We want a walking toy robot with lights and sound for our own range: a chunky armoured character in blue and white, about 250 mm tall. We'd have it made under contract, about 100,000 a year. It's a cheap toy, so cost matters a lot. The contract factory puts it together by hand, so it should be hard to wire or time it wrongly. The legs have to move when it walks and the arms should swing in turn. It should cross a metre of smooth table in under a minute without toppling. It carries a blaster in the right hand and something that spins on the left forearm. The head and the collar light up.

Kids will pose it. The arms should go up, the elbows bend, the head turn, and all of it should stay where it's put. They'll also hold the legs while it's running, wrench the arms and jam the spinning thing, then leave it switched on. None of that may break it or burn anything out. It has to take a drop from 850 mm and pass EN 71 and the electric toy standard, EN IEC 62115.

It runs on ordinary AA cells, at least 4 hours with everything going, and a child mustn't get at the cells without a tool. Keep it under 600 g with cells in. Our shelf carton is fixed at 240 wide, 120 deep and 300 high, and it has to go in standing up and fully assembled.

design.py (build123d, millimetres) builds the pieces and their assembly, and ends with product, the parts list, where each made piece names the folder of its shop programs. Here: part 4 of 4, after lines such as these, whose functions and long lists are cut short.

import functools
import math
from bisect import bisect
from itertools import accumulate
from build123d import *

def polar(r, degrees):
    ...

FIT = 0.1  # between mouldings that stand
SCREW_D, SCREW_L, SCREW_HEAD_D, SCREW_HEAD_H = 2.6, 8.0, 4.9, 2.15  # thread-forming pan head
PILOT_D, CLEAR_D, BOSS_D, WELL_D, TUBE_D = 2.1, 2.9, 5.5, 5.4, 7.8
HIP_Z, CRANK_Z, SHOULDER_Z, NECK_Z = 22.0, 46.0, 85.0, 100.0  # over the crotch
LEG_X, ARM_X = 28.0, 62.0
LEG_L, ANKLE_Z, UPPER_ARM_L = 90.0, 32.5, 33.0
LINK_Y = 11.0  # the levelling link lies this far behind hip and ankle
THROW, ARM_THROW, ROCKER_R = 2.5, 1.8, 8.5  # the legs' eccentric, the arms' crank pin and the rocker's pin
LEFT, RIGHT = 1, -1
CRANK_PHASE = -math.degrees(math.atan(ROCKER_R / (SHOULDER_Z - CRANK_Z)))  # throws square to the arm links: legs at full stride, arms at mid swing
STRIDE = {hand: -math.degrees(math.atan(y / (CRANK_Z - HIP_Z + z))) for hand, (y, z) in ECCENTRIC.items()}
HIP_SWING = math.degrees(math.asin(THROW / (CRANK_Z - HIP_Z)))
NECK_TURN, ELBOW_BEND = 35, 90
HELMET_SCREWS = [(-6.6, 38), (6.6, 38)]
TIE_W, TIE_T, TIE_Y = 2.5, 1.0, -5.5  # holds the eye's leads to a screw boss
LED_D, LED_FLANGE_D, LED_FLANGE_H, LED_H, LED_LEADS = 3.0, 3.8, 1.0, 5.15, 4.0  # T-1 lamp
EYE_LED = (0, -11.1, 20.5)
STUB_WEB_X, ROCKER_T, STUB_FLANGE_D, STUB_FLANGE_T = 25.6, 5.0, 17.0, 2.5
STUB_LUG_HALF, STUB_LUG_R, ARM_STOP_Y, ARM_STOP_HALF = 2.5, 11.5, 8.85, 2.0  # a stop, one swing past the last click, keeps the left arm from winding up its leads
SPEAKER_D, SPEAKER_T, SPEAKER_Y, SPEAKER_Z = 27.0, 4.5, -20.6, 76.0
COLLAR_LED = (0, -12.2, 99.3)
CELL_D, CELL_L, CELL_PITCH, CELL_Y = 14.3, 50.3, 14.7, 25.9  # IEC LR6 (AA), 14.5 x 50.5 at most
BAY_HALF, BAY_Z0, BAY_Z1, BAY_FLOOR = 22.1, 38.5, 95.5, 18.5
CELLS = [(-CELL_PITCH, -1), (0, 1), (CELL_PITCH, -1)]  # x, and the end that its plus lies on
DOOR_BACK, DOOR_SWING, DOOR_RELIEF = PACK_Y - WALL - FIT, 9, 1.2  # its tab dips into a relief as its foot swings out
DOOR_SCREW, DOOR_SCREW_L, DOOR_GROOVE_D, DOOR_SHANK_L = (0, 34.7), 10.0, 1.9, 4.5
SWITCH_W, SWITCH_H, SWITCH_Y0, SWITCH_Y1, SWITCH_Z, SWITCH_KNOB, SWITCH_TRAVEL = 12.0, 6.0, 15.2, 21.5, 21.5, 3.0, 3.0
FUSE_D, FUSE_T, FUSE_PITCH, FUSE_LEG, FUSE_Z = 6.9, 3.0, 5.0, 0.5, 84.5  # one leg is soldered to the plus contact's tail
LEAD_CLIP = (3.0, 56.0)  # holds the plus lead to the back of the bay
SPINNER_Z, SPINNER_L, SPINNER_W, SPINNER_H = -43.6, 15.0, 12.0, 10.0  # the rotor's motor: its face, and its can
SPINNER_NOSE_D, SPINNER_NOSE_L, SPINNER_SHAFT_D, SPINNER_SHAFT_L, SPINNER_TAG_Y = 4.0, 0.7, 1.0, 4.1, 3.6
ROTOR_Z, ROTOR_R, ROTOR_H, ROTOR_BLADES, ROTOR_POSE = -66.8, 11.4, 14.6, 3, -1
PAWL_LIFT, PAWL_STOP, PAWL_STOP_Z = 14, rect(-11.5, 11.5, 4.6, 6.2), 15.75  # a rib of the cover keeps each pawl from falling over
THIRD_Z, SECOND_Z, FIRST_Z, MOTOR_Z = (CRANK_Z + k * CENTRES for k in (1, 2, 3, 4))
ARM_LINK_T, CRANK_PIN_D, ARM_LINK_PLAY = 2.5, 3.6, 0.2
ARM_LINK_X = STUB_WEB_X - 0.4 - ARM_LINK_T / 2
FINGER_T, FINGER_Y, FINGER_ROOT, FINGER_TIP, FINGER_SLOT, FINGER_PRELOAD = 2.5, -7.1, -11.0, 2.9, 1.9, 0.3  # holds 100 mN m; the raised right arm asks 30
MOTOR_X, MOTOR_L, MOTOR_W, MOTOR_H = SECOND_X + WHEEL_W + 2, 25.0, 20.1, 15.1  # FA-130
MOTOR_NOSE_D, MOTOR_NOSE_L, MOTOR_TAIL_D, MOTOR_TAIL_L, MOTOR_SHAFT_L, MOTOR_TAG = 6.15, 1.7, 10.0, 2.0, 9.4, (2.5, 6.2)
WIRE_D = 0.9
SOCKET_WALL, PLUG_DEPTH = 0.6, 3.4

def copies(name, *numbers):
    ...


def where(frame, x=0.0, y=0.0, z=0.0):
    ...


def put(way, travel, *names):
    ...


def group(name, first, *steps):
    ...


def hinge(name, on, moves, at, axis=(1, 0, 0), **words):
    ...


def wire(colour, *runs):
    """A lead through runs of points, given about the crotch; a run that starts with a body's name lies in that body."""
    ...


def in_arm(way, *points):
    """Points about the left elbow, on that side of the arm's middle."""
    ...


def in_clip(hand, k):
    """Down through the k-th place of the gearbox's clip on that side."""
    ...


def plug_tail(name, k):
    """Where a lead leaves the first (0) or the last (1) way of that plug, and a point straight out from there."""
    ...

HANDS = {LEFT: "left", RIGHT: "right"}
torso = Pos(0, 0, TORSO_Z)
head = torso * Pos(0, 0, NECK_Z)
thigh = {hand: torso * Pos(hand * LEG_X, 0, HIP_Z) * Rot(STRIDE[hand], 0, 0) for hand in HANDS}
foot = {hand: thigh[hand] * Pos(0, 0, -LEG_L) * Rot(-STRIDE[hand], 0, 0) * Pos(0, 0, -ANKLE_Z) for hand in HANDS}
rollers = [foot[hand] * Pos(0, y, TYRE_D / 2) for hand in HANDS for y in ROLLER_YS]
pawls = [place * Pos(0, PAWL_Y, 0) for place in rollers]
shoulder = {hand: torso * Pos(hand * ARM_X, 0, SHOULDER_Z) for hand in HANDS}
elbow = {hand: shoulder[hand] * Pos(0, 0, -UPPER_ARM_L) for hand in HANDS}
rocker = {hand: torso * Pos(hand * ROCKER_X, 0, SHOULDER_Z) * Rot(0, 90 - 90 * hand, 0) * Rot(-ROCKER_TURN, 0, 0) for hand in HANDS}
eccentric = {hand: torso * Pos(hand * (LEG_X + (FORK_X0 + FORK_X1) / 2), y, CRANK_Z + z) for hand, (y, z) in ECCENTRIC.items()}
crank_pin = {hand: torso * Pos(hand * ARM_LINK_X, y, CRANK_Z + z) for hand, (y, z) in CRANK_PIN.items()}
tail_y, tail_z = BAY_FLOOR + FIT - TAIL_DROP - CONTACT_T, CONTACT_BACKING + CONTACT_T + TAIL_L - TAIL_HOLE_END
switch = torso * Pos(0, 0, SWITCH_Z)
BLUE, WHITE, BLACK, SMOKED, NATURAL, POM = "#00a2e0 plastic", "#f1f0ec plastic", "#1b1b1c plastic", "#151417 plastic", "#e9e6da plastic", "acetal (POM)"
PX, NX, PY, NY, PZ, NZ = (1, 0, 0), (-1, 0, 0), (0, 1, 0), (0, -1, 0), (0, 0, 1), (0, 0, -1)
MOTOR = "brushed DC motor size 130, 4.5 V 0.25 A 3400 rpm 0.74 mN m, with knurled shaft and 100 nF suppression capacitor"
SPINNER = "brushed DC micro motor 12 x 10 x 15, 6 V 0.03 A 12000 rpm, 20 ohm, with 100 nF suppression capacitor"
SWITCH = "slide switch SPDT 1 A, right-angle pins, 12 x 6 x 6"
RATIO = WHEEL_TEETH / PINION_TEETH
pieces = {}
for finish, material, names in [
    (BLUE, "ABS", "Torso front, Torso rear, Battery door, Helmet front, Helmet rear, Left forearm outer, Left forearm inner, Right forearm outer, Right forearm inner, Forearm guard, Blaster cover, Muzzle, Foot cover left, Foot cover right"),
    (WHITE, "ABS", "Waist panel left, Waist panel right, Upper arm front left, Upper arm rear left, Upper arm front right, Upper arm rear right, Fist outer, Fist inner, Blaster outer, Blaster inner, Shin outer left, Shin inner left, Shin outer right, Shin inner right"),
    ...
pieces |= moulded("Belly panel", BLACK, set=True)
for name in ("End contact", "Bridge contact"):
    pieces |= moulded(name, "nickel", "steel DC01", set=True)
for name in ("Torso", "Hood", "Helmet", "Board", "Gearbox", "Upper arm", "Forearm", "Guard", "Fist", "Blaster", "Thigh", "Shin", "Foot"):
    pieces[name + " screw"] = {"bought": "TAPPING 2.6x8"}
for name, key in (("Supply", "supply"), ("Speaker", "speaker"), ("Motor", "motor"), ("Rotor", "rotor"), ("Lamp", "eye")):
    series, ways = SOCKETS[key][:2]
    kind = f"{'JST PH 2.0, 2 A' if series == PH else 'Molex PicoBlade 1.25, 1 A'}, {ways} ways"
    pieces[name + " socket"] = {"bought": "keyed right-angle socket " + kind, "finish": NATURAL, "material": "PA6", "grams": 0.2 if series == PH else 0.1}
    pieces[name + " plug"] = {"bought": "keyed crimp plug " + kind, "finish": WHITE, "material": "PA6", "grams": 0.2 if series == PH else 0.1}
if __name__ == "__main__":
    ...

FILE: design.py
    pieces |= {
        "Hip ring": {"bought": "push-on retaining ring for a 6 shaft, 12 x 0.25", "finish": "blackened steel", "material": "spring steel", "grams": 0.2},
        "Ankle pin": {"bought": "ISO2338 3x40"}, "Heel pin": {"bought": "ISO2338 3x26"},
        "Axle": {"bought": "ISO2338 2x24"}, "Gear pin": {"bought": "ISO2338 2x24"},
        "Elbow ring": {"bought": "ORING 6x1.5"},
        "Neck ring": {"bought": "EPDM sponge washer 13 x 17 x 2", "finish": "black rubber", "material": "foam", "grams": 0.03},
        "Door screw": {"bought": "captive thread-forming pan head screw 2.6 x 10, grooved for a 1.9 clip", "finish": "zinc steel", "material": "steel", "grams": 0.6,
                       "threads": [{"male": True, "d": SCREW_D, "pitch": -0.9, "from": [0, 0, -DOOR_SHANK_L], "to": [0, 0, -DOOR_SCREW_L]}]},
        "Door clip": {"bought": "DIN6799 1.9"},
        "Fuse": {"bought": "resettable PTC fuse 0.75 A 16 V, radial", "finish": "#d9a520 plastic", "material": "epoxy", "grams": 0.3},
        "Cable tie": {"bought": "cable tie 2.5 x 60", "finish": NATURAL, "material": "PA6", "grams": 0.1},
        "Cell": {"bought": "alkaline cell AA (LR6) 1.5 V 2 Ah", "finish": "#c8963c paint", "material": "steel", "grams": 23},
        "LED": {"bought": "red LED 3 mm, 2 V 20 mA", "finish": "#ff2a1a plastic", "material": "epoxy", "grams": 0.2},
        "Motor": {"bought": MOTOR, "finish": "zinc steel", "material": "steel", "grams": 17},
        "Motor shaft": {"bought": MOTOR, "finish": "steel", "material": "steel", "grams": 0.8},
        "Rotor motor": {"bought": SPINNER, "finish": "zinc steel", "material": "steel", "grams": 5},
        "Rotor motor shaft": {"bought": SPINNER, "finish": "steel", "material": "steel", "grams": 0.1},
        "Speaker": {"bought": "speaker 27 mm, 8 ohm 0.25 W", "finish": BLACK, "material": "steel", "grams": 5},
        "Switch": {"bought": SWITCH, "finish": "zinc steel", "material": "steel", "grams": 1},
        "Switch knob": {"bought": SWITCH, "finish": BLACK, "material": "PA6", "grams": 0.1},
    }

    bodies = {
        "torso": ["Torso front-1", "Torso rear-1"],
        "head": ["Helmet front-1", "Helmet rear-1", "Visor-1", "LED-1", "Cable tie-1", "Neck ring-1", *copies("Helmet screw", 1, 2)],
        "switch knob": ["Switch knob-1"],
        "motor rotor": ["Motor shaft-1", "Motor pinion-1"],
        "first gear": ["Compound gear-1"], "second gear": ["Compound gear-2"], "third gear": ["Long compound gear-1"],
        "crank": ["Crank shaft-1", "Output gear-1", "Clutch disc-1", "Clutch spring-1", *copies("Crank", 1, 2)],  # the output gear slips when the legs are held
        "left forearm": ["Left forearm outer-1", "Left forearm inner-1", "Rotor motor-1", *copies("Forearm screw", 1, 2), *copies("Elbow ring", 1, 2)],
        "right forearm": ["Right forearm outer-1", "Right forearm inner-1", "Forearm guard-1", *copies("Guard screw", 1, 2), *copies("Forearm screw", 3, 4), "Fist outer-1", "Fist inner-1", "Fist screw-1",
                          "Blaster outer-1", "Blaster inner-1", *copies("Blaster screw", 1, 2), "Blaster cover-1", "Muzzle-1", *copies("Elbow ring", 3, 4)],
        "rotor": ["Rotor-1", "Rotor pin-1", "Rotor dog-1", "Rotor motor shaft-1"],
    }
    joints = [
        hinge("crank", "torso", "crank", where(torso, z=CRANK_Z)),
        *(hinge(name, "torso", name, where(torso, z=z)) for name, z in (("third gear", THIRD_Z), ("second gear", SECOND_Z), ("first gear", FIRST_Z), ("motor rotor", MOTOR_Z))),
        hinge("neck", "torso", "head", where(head), PZ, range=[-NECK_TURN, NECK_TURN], holds_by=["Neck ring-1", "Collar rear-1"]),
        {"name": "switch", "type": "slide", "on": "torso", "moves": "switch knob", "at": where(switch, y=SWITCH_Y1), "axis": list(NX), "range": [0, SWITCH_TRAVEL], "holds_by": ["Switch knob-1", "Switch-1"]},  # off as it stands, on over the orange lead's pin
    ]
    stops = [{"joint": "neck", "at": at, "between": ["Helmet rear-1", "Collar rear-1"]} for at in (-NECK_TURN, NECK_TURN)]
    stops += [{"joint": "switch", "at": at, "between": ["Switch knob-1", "Switch-1"]} for at in (0, SWITCH_TRAVEL)]
    loops, followers, limbs, wheels, legs = [], [], [], [], []
    finger_box = [[-0.1, FINGER_Y - FINGER_T - 0.1, FINGER_ROOT + 1], [ROCKER_T + 0.1, FINGER_Y + FINGER_SLOT - 0.1, FINGER_TIP + 0.1]]
    swing = math.ceil(math.degrees(math.asin(ARM_THROW / ROCKER_R / math.cos(math.radians(CRANK_PHASE)))) + 0.5)
    lug = math.degrees(math.acos(STUB_LUG_HALF / math.hypot(ARM_STOP_Y, ARM_STOP_HALF)) - math.atan(ARM_STOP_HALF / ARM_STOP_Y))
    arm_range = {  # each turns once its forearm clears the leg, the right one all round
        LEFT: {"range": [round(-180 - lug, 1), round(lug, 1)], "after": {"left elbow": ELBOW_BEND, "rotor": -20}}, RIGHT: {"after": {"right elbow": ELBOW_BEND}},
    }
    stops += [{"joint": "left shoulder detent", "at": at, "between": [f"Upper arm {half} left-1", "Torso front-1"]} for at, half in zip(arm_range[LEFT]["range"], ("rear", "front"))]
    for n, (hand, side) in enumerate(HANDS.items(), 1):
        out, back, pair = (hand, 0, 0), (-hand, 0, 0), (2 * n - 1, 2 * n)
        shin_screws, foot_screws = (copies(name, 3 * n - 2, 3 * n - 1, 3 * n) for name in ("Shin screw", "Foot screw"))
        stride = [round(way * (HIP_SWING + 0.1) - STRIDE[hand], 2) for way in (-1, 1)]
        fork, tongue_half = f"Upper arm rear {side}-1", f"{side.title()} forearm outer-1"
        bodies |= {
            f"{side} leg": [f"Thigh outer {side}-1", f"Thigh inner {side}-1", f"Thigh screw-{n}", f"Shin outer {side}-1", f"Shin inner {side}-1", *shin_screws],
            f"{side} levelling link": [f"Levelling link-{n}"],
            f"{side} foot": [f"Sole {side}-1", f"Foot cover {side}-1", *foot_screws, f"Ankle pin-{n}", f"Heel pin-{n}", *copies("Axle", *pair, *(k + 4 for k in pair))],
            f"{side} arm link": [f"Arm link-{n}"],
            f"{side} rocker": [f"Rocker-{n}"],
            f"{side} upper arm": [f"Upper arm front {side}-1", fork, *copies("Upper arm screw", *pair)],
        }
        joints += [
            hinge(f"{side} hip", "torso", f"{side} leg", where(thigh[hand]), range=stride),
            hinge(f"{side} ankle", f"{side} leg", f"{side} foot", where(foot[hand], z=ANKLE_Z), range=[-a for a in stride[::-1]]),
            hinge(f"{side} levelling link", "torso", f"{side} levelling link", where(torso, hand * LEG_X, LINK_Y, HIP_Z), range=stride),
            hinge(f"{side} arm link", "crank", f"{side} arm link", where(crank_pin[hand])),
            hinge(f"{side} shoulder", "torso", f"{side} rocker", where(rocker[hand]), range=[-swing, swing]),
            hinge(f"{side} shoulder detent", f"{side} rocker", f"{side} upper arm", where(shoulder[hand]), holds_by=[f"{side} detent finger", f"Upper arm front {side}-1"], **arm_range[hand]),
            hinge(f"{side} elbow", f"{side} upper arm", f"{side} forearm", where(elbow[hand]), NX, range=[0, ELBOW_BEND], holds_by=[f"Elbow ring-{2 * n}", fork]),
        ]
        stops += [{"joint": f"{side} elbow", "at": 0, "between": [tongue_half, fork]}, {"joint": f"{side} elbow", "at": ELBOW_BEND, "between": [tongue_half, f"Upper arm front {side}-1"]}]
        loops += [
            {"between": [f"{side} leg", "crank"], "type": "slot", "at": where(eccentric[hand]), "axis": list(PX), "along": [0, *polar(1, 90 + STRIDE[hand])]},
            {"between": [f"{side} levelling link", f"{side} foot"], "at": where(foot[hand], 0, LINK_Y, ANKLE_Z), "axis": list(PX)},
            {"between": [f"{side} arm link", f"{side} rocker"], "at": where(torso, hand * ARM_LINK_X, ROCKER_R, SHOULDER_Z), "axis": list(PX)},
        ]
        limbs.append({"name": f"{side} detent finger", "of": f"Rocker-{n}", "box": finger_box, "at": where(rocker[hand], ROCKER_T / 2, FINGER_Y - FINGER_T / 2, FINGER_ROOT + 1), "axis": list(out), "range": [0, 6]})  # the ring gives two thirds of this travel
        followers.append({"joint": f"{side} detent finger", "between": [f"{side} detent finger", f"Upper arm front {side}-1", fork], "toward": -1})
        foot_steps, slope = [], -math.tan(math.radians(STRIDE[hand]))
        up_the_link = [[0, 0, 6], [0, round(18 * slope, 2), 10], [0, round(114 * slope, 2), 114]]
        for k, end in zip(pair, ("front", "rear")):
            name = f"{side} {end}"
            bodies |= {f"{name} roller": [f"Roller-{k}", f"Tyre-{k}"], f"{name} pawl": [f"Pawl-{k}"]}
            joints += [hinge(f"{name} roller", f"{side} foot", f"{name} roller", where(rollers[k - 1])), hinge(f"{name} pawl", f"{side} foot", f"{name} pawl", where(pawls[k - 1]), NX, range=[-1, PAWL_LIFT])]
            followers.append({"joint": f"{name} pawl", "between": [f"Pawl-{k}", f"Roller-{k}"], "toward": -1})
            stops.append({"joint": f"{name} pawl", "at": PAWL_LIFT, "between": [f"Pawl-{k}", f"Foot cover {side}-1"]})
            wheels.append([f"{name} roller", f"Tyre-{k}"])
            foot_steps += [
                group(f"{name} roller", f"Roller-{k}", put(PX, 20, f"Tyre-{k}"), put(PX, 26, f"Axle-{k}")), put(PZ, 40, f"@{name} roller"),
                group(f"{name} pawl", f"Pawl-{k}", put(PX, 26, f"Axle-{k + 4}")),
                put(PZ, 40, f"@{name} pawl") | {"turn": {"at": where(pawls[k - 1]), "axis": list(NX), "angle": 25}},
            ]
        legs += [
            group(f"{side} leg", f"Shin outer {side}-1", put(back, 30, f"Thigh outer {side}-1"), put(back, 10, f"Hip ring-{n}"),
                  group(f"{side} foot", f"Sole {side}-1", *foot_steps,
                        group(f"{side} leveller", f"Levelling link-{n}", put(PX, 20, f"Heel pin-{n}")), put(PZ, 15, f"@{side} leveller"),
                        {"put": [f"Foot cover {side}-1"], "path": up_the_link}, put(NZ, 15, *foot_screws), put(PX, 45, f"Ankle pin-{n}")),
                  put(back, 55, f"@{side} foot"), put(back, 30, f"Thigh inner {side}-1"), put(back, 25, f"Thigh screw-{n}"), put(back, 40, f"Shin inner {side}-1"), put(back, 30, *shin_screws)),
            put(out, 45, f"@{side} leg"),  # pushed home, its ring bites the rod
        ]
    joints.append(hinge("rotor", "left forearm", "rotor", where(elbow[LEFT], z=ROTOR_Z), PZ, after={"left elbow": ELBOW_BEND}))  # it spins once the forearm is raised
    followers.append({"joint": "rotor", "between": ["Rotor-1", "Shin outer left-1"], "pushed": True})  # with the forearm down its blades lie astride the shin, which turns them against the weak motor

    forearms = {
        LEFT: group("left forearm", "Left forearm outer-1", group("rotor", "Rotor-1", put(PZ, 15, "Rotor pin-1")), put(NX, 60, "@rotor"),
                    group("spinner", ["Rotor motor-1", "Rotor motor shaft-1"], put(NZ, 6, "Rotor dog-1")), put(NX, 25, "@spinner"),
                    put(NX, 25, "Left forearm inner-1"), put(NX, 25, *copies("Forearm screw", 1, 2)), put(PX, 8, "Elbow ring-1"), put(NX, 8, "Elbow ring-2")),
        RIGHT: group("right forearm", "Right forearm outer-1", put(NX, 25, "Forearm guard-1"), put(PX, 20, *copies("Guard screw", 1, 2)),
                     group("fist", "Fist outer-1",
                           group("blaster", "Blaster outer-1", put(PX, 15, "Blaster inner-1"), put(PX, 20, *copies("Blaster screw", 1, 2)), put(NY, 20, "Blaster cover-1"), put(NZ, 20, "Muzzle-1")),
                           put(PX, 30, "@blaster"), put(PX, 25, "Fist inner-1"), put(PX, 25, "Fist screw-1")),
                     put(PX, 40, "@fist"), put(PX, 25, "Right forearm inner-1"), put(PX, 25, *copies("Forearm screw", 3, 4)), put(PX, 8, "Elbow ring-3"), put(NX, 8, "Elbow ring-4")),
    }
    arms, off_the_pin, off_the_seat = [], ARM_LINK_T + 0.4, 7.6
    for n, (hand, side) in enumerate(HANDS.items(), 1):
        arms += [
            group(f"{side} arm", f"Upper arm front {side}-1", forearms[hand], put(PY, 70, f"@{side} forearm"), put(PY, 25, f"Upper arm rear {side}-1"),
                  put(PY, 25, *copies("Upper arm screw", 2 * n - 1, 2 * n)), put((-hand, 0, 0), 10, f"Rocker-{n}")),
            {"put": [f"Arm link-{n}"], "turn": {"at": where(crank_pin[hand]), "axis": list(PX), "angle": 35}, "path": [[hand * off_the_pin, 0, 0], [0, -50, 0]]},
            {"put": [f"@{side} arm"], "path": [[hand * off_the_pin, 0, 0], [0, -off_the_seat, 0], [hand * 50, 0, 0]]},
        ]
    plugs = ["Supply plug-1", "Speaker plug-1", "Motor plug-1", "Rotor plug-1", *copies("Lamp plug", 1, 2)]
    sprung = ["End contact-1", "Bridge contact-2", "Bridge contact-1"]  # the plate at each cell's minus
    order = [
        {"put": ["Torso rear-1"]},
        *(group(f"sprung contact {k}", plate, put((0, 0, -plus), 6, f"Cell spring-{k}")) for k, (plate, (_, plus)) in enumerate(zip(sprung, CELLS), 1)),
        *(put(PY, 25, f"@sprung contact {k}") for k in (1, 2, 3)), put(PY, 25, "End contact-2"), put(NY, 25, "Fuse-1"),
        put(NY, 30, "Switch-1", "Switch knob-1"),
        put(NY, 25, "Collar rear-1"),
        group("walking gear", "Gearbox left-1",
              group("motor", ["Motor-1", "Motor shaft-1"], put(NX, 8, "Motor pinion-1")), put(NX, 35, "@motor"),
              put(NX, 20, *copies("Gear pin", 1, 2, 3)), put(NX, 45, "Hip rod-1", "Link rod-1"),
              group("crank shaft", "Crank shaft-1", put(NX, 32, "Clutch spring-1"), put(NX, 28, "Output gear-1"), put(NX, 22, "Clutch disc-1")), put(NX, 40, "@crank shaft"),
              put(NX, 25, "Long compound gear-1"), put(NX, 20, "Compound gear-2"), put(NX, 20, "Compound gear-1"),
              put(NX, 45, "Gearbox right-1"), put(NX, 25, *copies("Gearbox screw", 1, 2, 3)),
              put(PX, 10, "Crank-1"), put(NX, 10, "Crank-2"), *legs),
        put(NY, 90, "@walking gear"),
        group("board", "Sound board-1", put(NY, 10, *(name.replace("plug", "socket") for name in plugs))),
        put(NY, 25, "@board"), put(NY, 25, *copies("Board screw", 1, 2)),
        *arms,
        group("head", "Helmet front-1", group("face", "Visor-1", put(PY, 10, "LED-1")), put(PY, 25, "@face"), {"put": ["Cable tie-1"], "in_place": "tied"},
              put(PY, 25, "Helmet rear-1"), put(PY, 25, *copies("Helmet screw", 1, 2)),
              {"put": ["Neck ring-1"], "in_place": "opened"}),  # the closed washer is stretched over the flange
        put(NY, 45, "@head"),
        group("bib", "Collar front-1", put(PY, 20, "LED-2")), put(NY, 35, "@bib"),
        put(NZ, PLUG_DEPTH + 0.5, plugs[0]), put(PZ, PLUG_DEPTH + 0.5, *plugs[2:]),
        group("chest", "Torso front-1", put(NY, 30, "Waist panel left-1", "Waist panel right-1"), put(NY, 10, "Belly panel-1"), put(PY, 25, "Speaker-1")),
        put(NZ, PLUG_DEPTH + 0.5, "Speaker plug-1"),  # on its long leads, with the chest lying beside
        put(NY, 60, "@chest"),
        put(PY, 30, *copies("Torso screw", 1, 2, 3, 4, 5, 6)),
        group("hood", "Hood front-1", put(PY, 8, *copies("Antenna", 1, 2)), put(PY, 10, "Hood rear-1"), put(PY, 15, *copies("Hood screw", 1, 2))),
        put(PY, 25, "@hood"), put(PY, 15, *copies("Hood screw", 3, 4)),
        put(PY, 20, *copies("Cell", 1, 2, 3)),
        group("door", "Battery door-1", put(PY, 15, "Door screw-1"), put(NX, 6, "Door clip-1")),
        {"put": ["@door"], "turn": {"at": where(torso, 0, DOOR_BACK, BAY_Z1), "axis": list(PX), "angle": DOOR_SWING}, "path": [[0, *(round(c, 2) for c in polar(7, DOOR_SWING - 90))], [0, 15, 0]]},
    ]

    # One rail: 4.5 V from three AA cells, 0.45 A walking with rotor, sound and light, 0.7 A with the clutch slipping. Plus goes through the 0.75 A
    # resettable fuse on its contact and the slide switch (the only stop) to the board's supply socket. The switched rail feeds the walking motor
    # directly; the rotor's motor through 22 ohm, so that it may stall for good (0.11 A, 0.23 W); and, behind a diode, the sound chip, which drives
    # the speaker through a transistor and 15 ohm (0.16 W at most) and the eye and collar lamps through resistors. There is no brake, encoder or sensor.
    tag_x, tag_y, tag_z = MOTOR_X + MOTOR_L + 2.4, MOTOR_TAG[0], MOTOR_Z + MOTOR_TAG[1]
    tie_x, tie_z = HELMET_SCREWS[1][0], NECK_Z + HELMET_SCREWS[1][1] - (BOSS_D + WIRE_D) / 2 - FIT
    switch_y, switch_z = SWITCH_Y0 + 1.4, SWITCH_Z + SWITCH_H / 2 + 2.5
    cables = [
        wire("red", [(CELL_PITCH - FUSE_PITCH, tail_y - FUSE_LEG, FUSE_Z + 7.5), (6, 15.6, 90.5), (3.4, 15.8, 85), (3, 16.15, 76), (3, 16.15, 66), (LEAD_CLIP[0], 15.8, LEAD_CLIP[1] + 3), (LEAD_CLIP[0], 15.8, LEAD_CLIP[1] - 3), (1.5, 15.8, 42), (0, switch_y, 32), (0, switch_y, switch_z)]),
        wire("orange", [(-3, switch_y, switch_z), (-3.9, 16.5, 29.2), (-6.2, 16.2, 30.2), (-8.5, 16.1, 29.2), (-9.4, 16, 26.5), (-8.7, 15.9, 22), (-7.8, 14.4, 17.5), (-6.8, 10, 15.6), (-6.4, 0, 15.4), (-6.6, -8, 16.6), (-7, -14, 21.5), *plug_tail("supply", 0)[::-1]]),
        wire("black", [(-CELL_PITCH, tail_y, BAY_Z0 + tail_z), (-13.4, 14.8, 40.5), (-11.8, 14.8, 35), (-10.5, 15.6, 28), (-9.9, 15.5, 22), (-8.8, 13.4, 16.6), (-5.4, 8, 14.4), (-3.2, 0, 14.6), (-3, -8, 16.4), (-3, -14, 21.5), *plug_tail("supply", 1)[::-1]]),
    ]
    for k, colour in enumerate(("red", "black")):
        way, lamp = 1 - 2 * k, 1.25 - 2.5 * k
        cables += [
            wire(colour, [(tag_x, -way * tag_y, tag_z), (23.9 + 0.6 * k, -5.5 + 2.5 * k, 92.8 + 1.4 * k), (22.8 + 0.6 * k, -11.3, 90 + 1.4 * k), (19.2 + k, -12.8, 85), *in_clip(LEFT, k),
                          (16.6 + k, -12.6, 70 - 0.4 * k), (14.4 + 0.5 * k, -15.2, 66.2 - 1.1 * k), (8.5 - 1.5 * k, -14.5, 64.4 + 0.9 * k), *plug_tail("motor", k)[::-1]]),
            wire(("green", "black")[k],
                 ["left forearm", *in_arm(way, (0, SPINNER_TAG_Y, SPINNER_Z + SPINNER_L + 1.8), (0, 5.4, -22), (0, 4, -14), (0.6, 1, -6), (-0.6, 0.6, -1.6), (-4, 0.6, -0.6), (-7.5, 0.6, -0.5))],
                 ["left upper arm", *in_arm(way, (-10.2, 0.6, 2.4), (-9.8, 0.6, 8), (-9.5, 0.6, 17), (-10.5, 0.6, 27), (-16, 0.6, 32.4), (-24, 0.6, 33))],
                 [(STUB_WEB_X + 1.5, way * 0.6, SHOULDER_Z), (24, -2.4 + way * 0.5, 84.9 - k), (23.8, -7.5, 84.8 - k), (22.4 + 0.4 * k, -11.2, 84.2 - k), (20 + k, -11.6, 81.4 - 0.4 * k), *in_clip(LEFT, 2 + k),
                  (18.6 + k, -13.4, 69.5), (16.4 + 0.4 * k, -16.5, 66 + k), (13.6 - 2.6 * k, -16.4, 63.6 + k), *plug_tail("rotor", k)[::-1]]),
            wire("white", [(-1.5 + way, SPEAKER_Y + 2.7, 66), (-1.5 + way / 2, -17.3, 62), (-2.2 + way / 2, -18.2, 56), (-8 + way / 2, -18.6, 52.4 - way / 2), (-8 + way / 2, -18.6, 46.6 + way / 2), (-2, -18.6, 44.6 + way / 2),
                           (7, -18.6, 44 + way / 2), (12 + way / 2, -17.6, 38), (12.8 + way / 2, -15, 27.5), (11.6 + way / 2, -14.6, 24.6 - way / 2), (7.4 - way / 2, -15.2, 23.8 - 0.8 * way), *plug_tail("speaker", k)[::-1]]),
            wire(("yellow", "black")[k], [(-lamp, COLLAR_LED[1] + LED_LEADS, COLLAR_LED[2]), (-lamp - 1.4, -5.2 + k, 98.8), (-7, -5.6 + k, 97.2), (-10.8, -9.6 + k, 95.6 + 0.1 * k), (-14.5, -10.4 + k, 95.2 + 0.3 * k), (-17.2 - k, -10.4, 90), *in_clip(RIGHT, k),
                                          (-16.6 - k, -12.6, 70 - 0.4 * k), (-14.4 - 0.5 * k, -15.2, 66.2 - 1.1 * k), (-8.6 - 0.8 * k, -14.6, 64.8 - 0.8 * k), *plug_tail("collar", k)[::-1]]),
            wire(("blue", "black")[k], [*plug_tail("eye", k), (-12.6 - k, -16.2, 64.4 - 0.4 * k), (-16.4 - 0.6 * k, -16.4, 67.2 - 0.8 * k), (-18.8 - k, -13.4, 70), *in_clip(RIGHT, 2 + k)[::-1], (-19 - k, -8.6, 86), (-18.4 - k, -2, 93), (-15.5, 1.6 + k, 96.4), (-9, 2 + k, 96.9), (-3 + k, 1 + k, 99), (-lamp, 1, NECK_Z + 6)],
                 ["head", (-lamp, 2.5, NECK_Z + 14), (3 - lamp, 4.5, NECK_Z + 25), (tie_x - way / 2, 1.4, tie_z - 2.6), *((tie_x - way / 2, TIE_Y + dy, tie_z) for dy in (TIE_W, TIE_W / 2, 0)),
                  (tie_x - way / 2, -8, tie_z - 1.1), (tie_x - way, -8.8, tie_z - 4), (5 - lamp / 2, -6, NECK_Z + 27), (1.5 - lamp, -2.5, NECK_Z + 24.4), (-lamp, -4.8, NECK_Z + EYE_LED[2] + 0.4), (-lamp, EYE_LED[1] + LED_LEADS, NECK_Z + EYE_LED[2])]),
        ]

    step, crank_speed = 2 * LEG_L * math.sin(math.radians(HIP_SWING)), 252
    product = {
        "name": "Storm Brave walking toy robot with lights and sound",
        "yearly": 100000,
        "pieces": pieces,
        "bodies": bodies,
        "joins": [
            ["Waist panel left-1", "Torso front-1", "glue"], ["Waist panel right-1", "Torso front-1", "glue"], ["Belly panel-1", "Torso front-1", "stake"],
            ["Speaker-1", "Torso front-1", "glue"], ["Switch-1", "Torso rear-1", "glue"], ["Visor-1", "Helmet front-1", "glue"],
            ["LED-1", "Visor-1", "glue"], ["LED-2", "Collar front-1", "glue"], ["Cable tie-1", "Helmet front-1", "tie"],
            *([f"Cell spring-{k}", plate, "solder"] for k, plate in enumerate(sprung, 1)),
            ["Fuse-1", "End contact-2", "solder"], *([name.replace("plug", "socket"), "Sound board-1", "solder"] for name in plugs), *([name, name.replace("plug", "socket"), "press"] for name in plugs),
            ["Blaster cover-1", "Blaster outer-1", "glue"], ["Muzzle-1", "Blaster outer-1", "glue"],
            ["Motor pinion-1", "Motor shaft-1", "press"], ["Clutch disc-1", "Crank shaft-1", "press"], ["Rotor pin-1", "Rotor-1", "press"], ["Rotor dog-1", "Rotor motor shaft-1", "press"],
            *([name, "Hip rod-1", "press"] for name in copies("Hip ring", 1, 2)),
            *([name, "Crank shaft-1", "press"] for name in copies("Crank", 1, 2)), *([f"Tyre-{k}", f"Roller-{k}", "press"] for k in (1, 2, 3, 4)),  # the tyres are stretched on
        ],
        "joints": joints,
        "stops": stops,
        "loops": loops,
        "couples": [
            {"follows": "third gear", "drive": "crank", "ratio": -RATIO, "between": ["Long compound gear-1", "Output gear-1"]},
            {"follows": "second gear", "drive": "third gear", "ratio": -RATIO, "between": ["Compound gear-2", "Long compound gear-1"]},
            {"follows": "first gear", "drive": "second gear", "ratio": -RATIO, "between": ["Compound gear-1", "Compound gear-2"]},
            {"follows": "motor rotor", "drive": "first gear", "ratio": -RATIO, "between": ["Motor pinion-1", "Compound gear-1"]},
        ],
        "followers": followers,
        "limbs": limbs,
        "rolls": {"along": list(NY), "wheels": wheels},  # the feet roll in turn, each while the other's pawls hold
        "drives": [
            {"joint": "crank", "by": ["Motor-1", "Motor shaft-1"], "rated": 0.039, "peak": 0.055, "speed": crank_speed},  # the clutch sets the peak
            {"joint": "rotor", "by": ["Rotor motor-1", "Rotor motor shaft-1"], "rated": 0.0002, "peak": 0.0003, "speed": 12000},  # behind its resistor
        ],
        "cables": cables,
        "order": order,
        "show": [
            {"move": {"left elbow": ELBOW_BEND, "right elbow": 70, "neck": -NECK_TURN}, "seconds": 0.8},
            {"move": {"switch": SWITCH_TRAVEL}, "seconds": 0.3},
            {"light": True, "seconds": 0.2},
            {"move": {"crank": 1080, "roll": round(6 * step), "rotor": 3600}, "seconds": round(1080 / crank_speed, 1), "steady": True},
            {"move": {"neck": NECK_TURN, "left shoulder detent": -90, "right shoulder detent": -45, "rotor": 4320}, "seconds": 0.8},
        ],
        "spec": {"size": [188, None, 250], "grams": 450, "volts": 4.5, "watts": 2.0, "run_hours": 4, "use": "toy", "drop_mm": 850},
    }
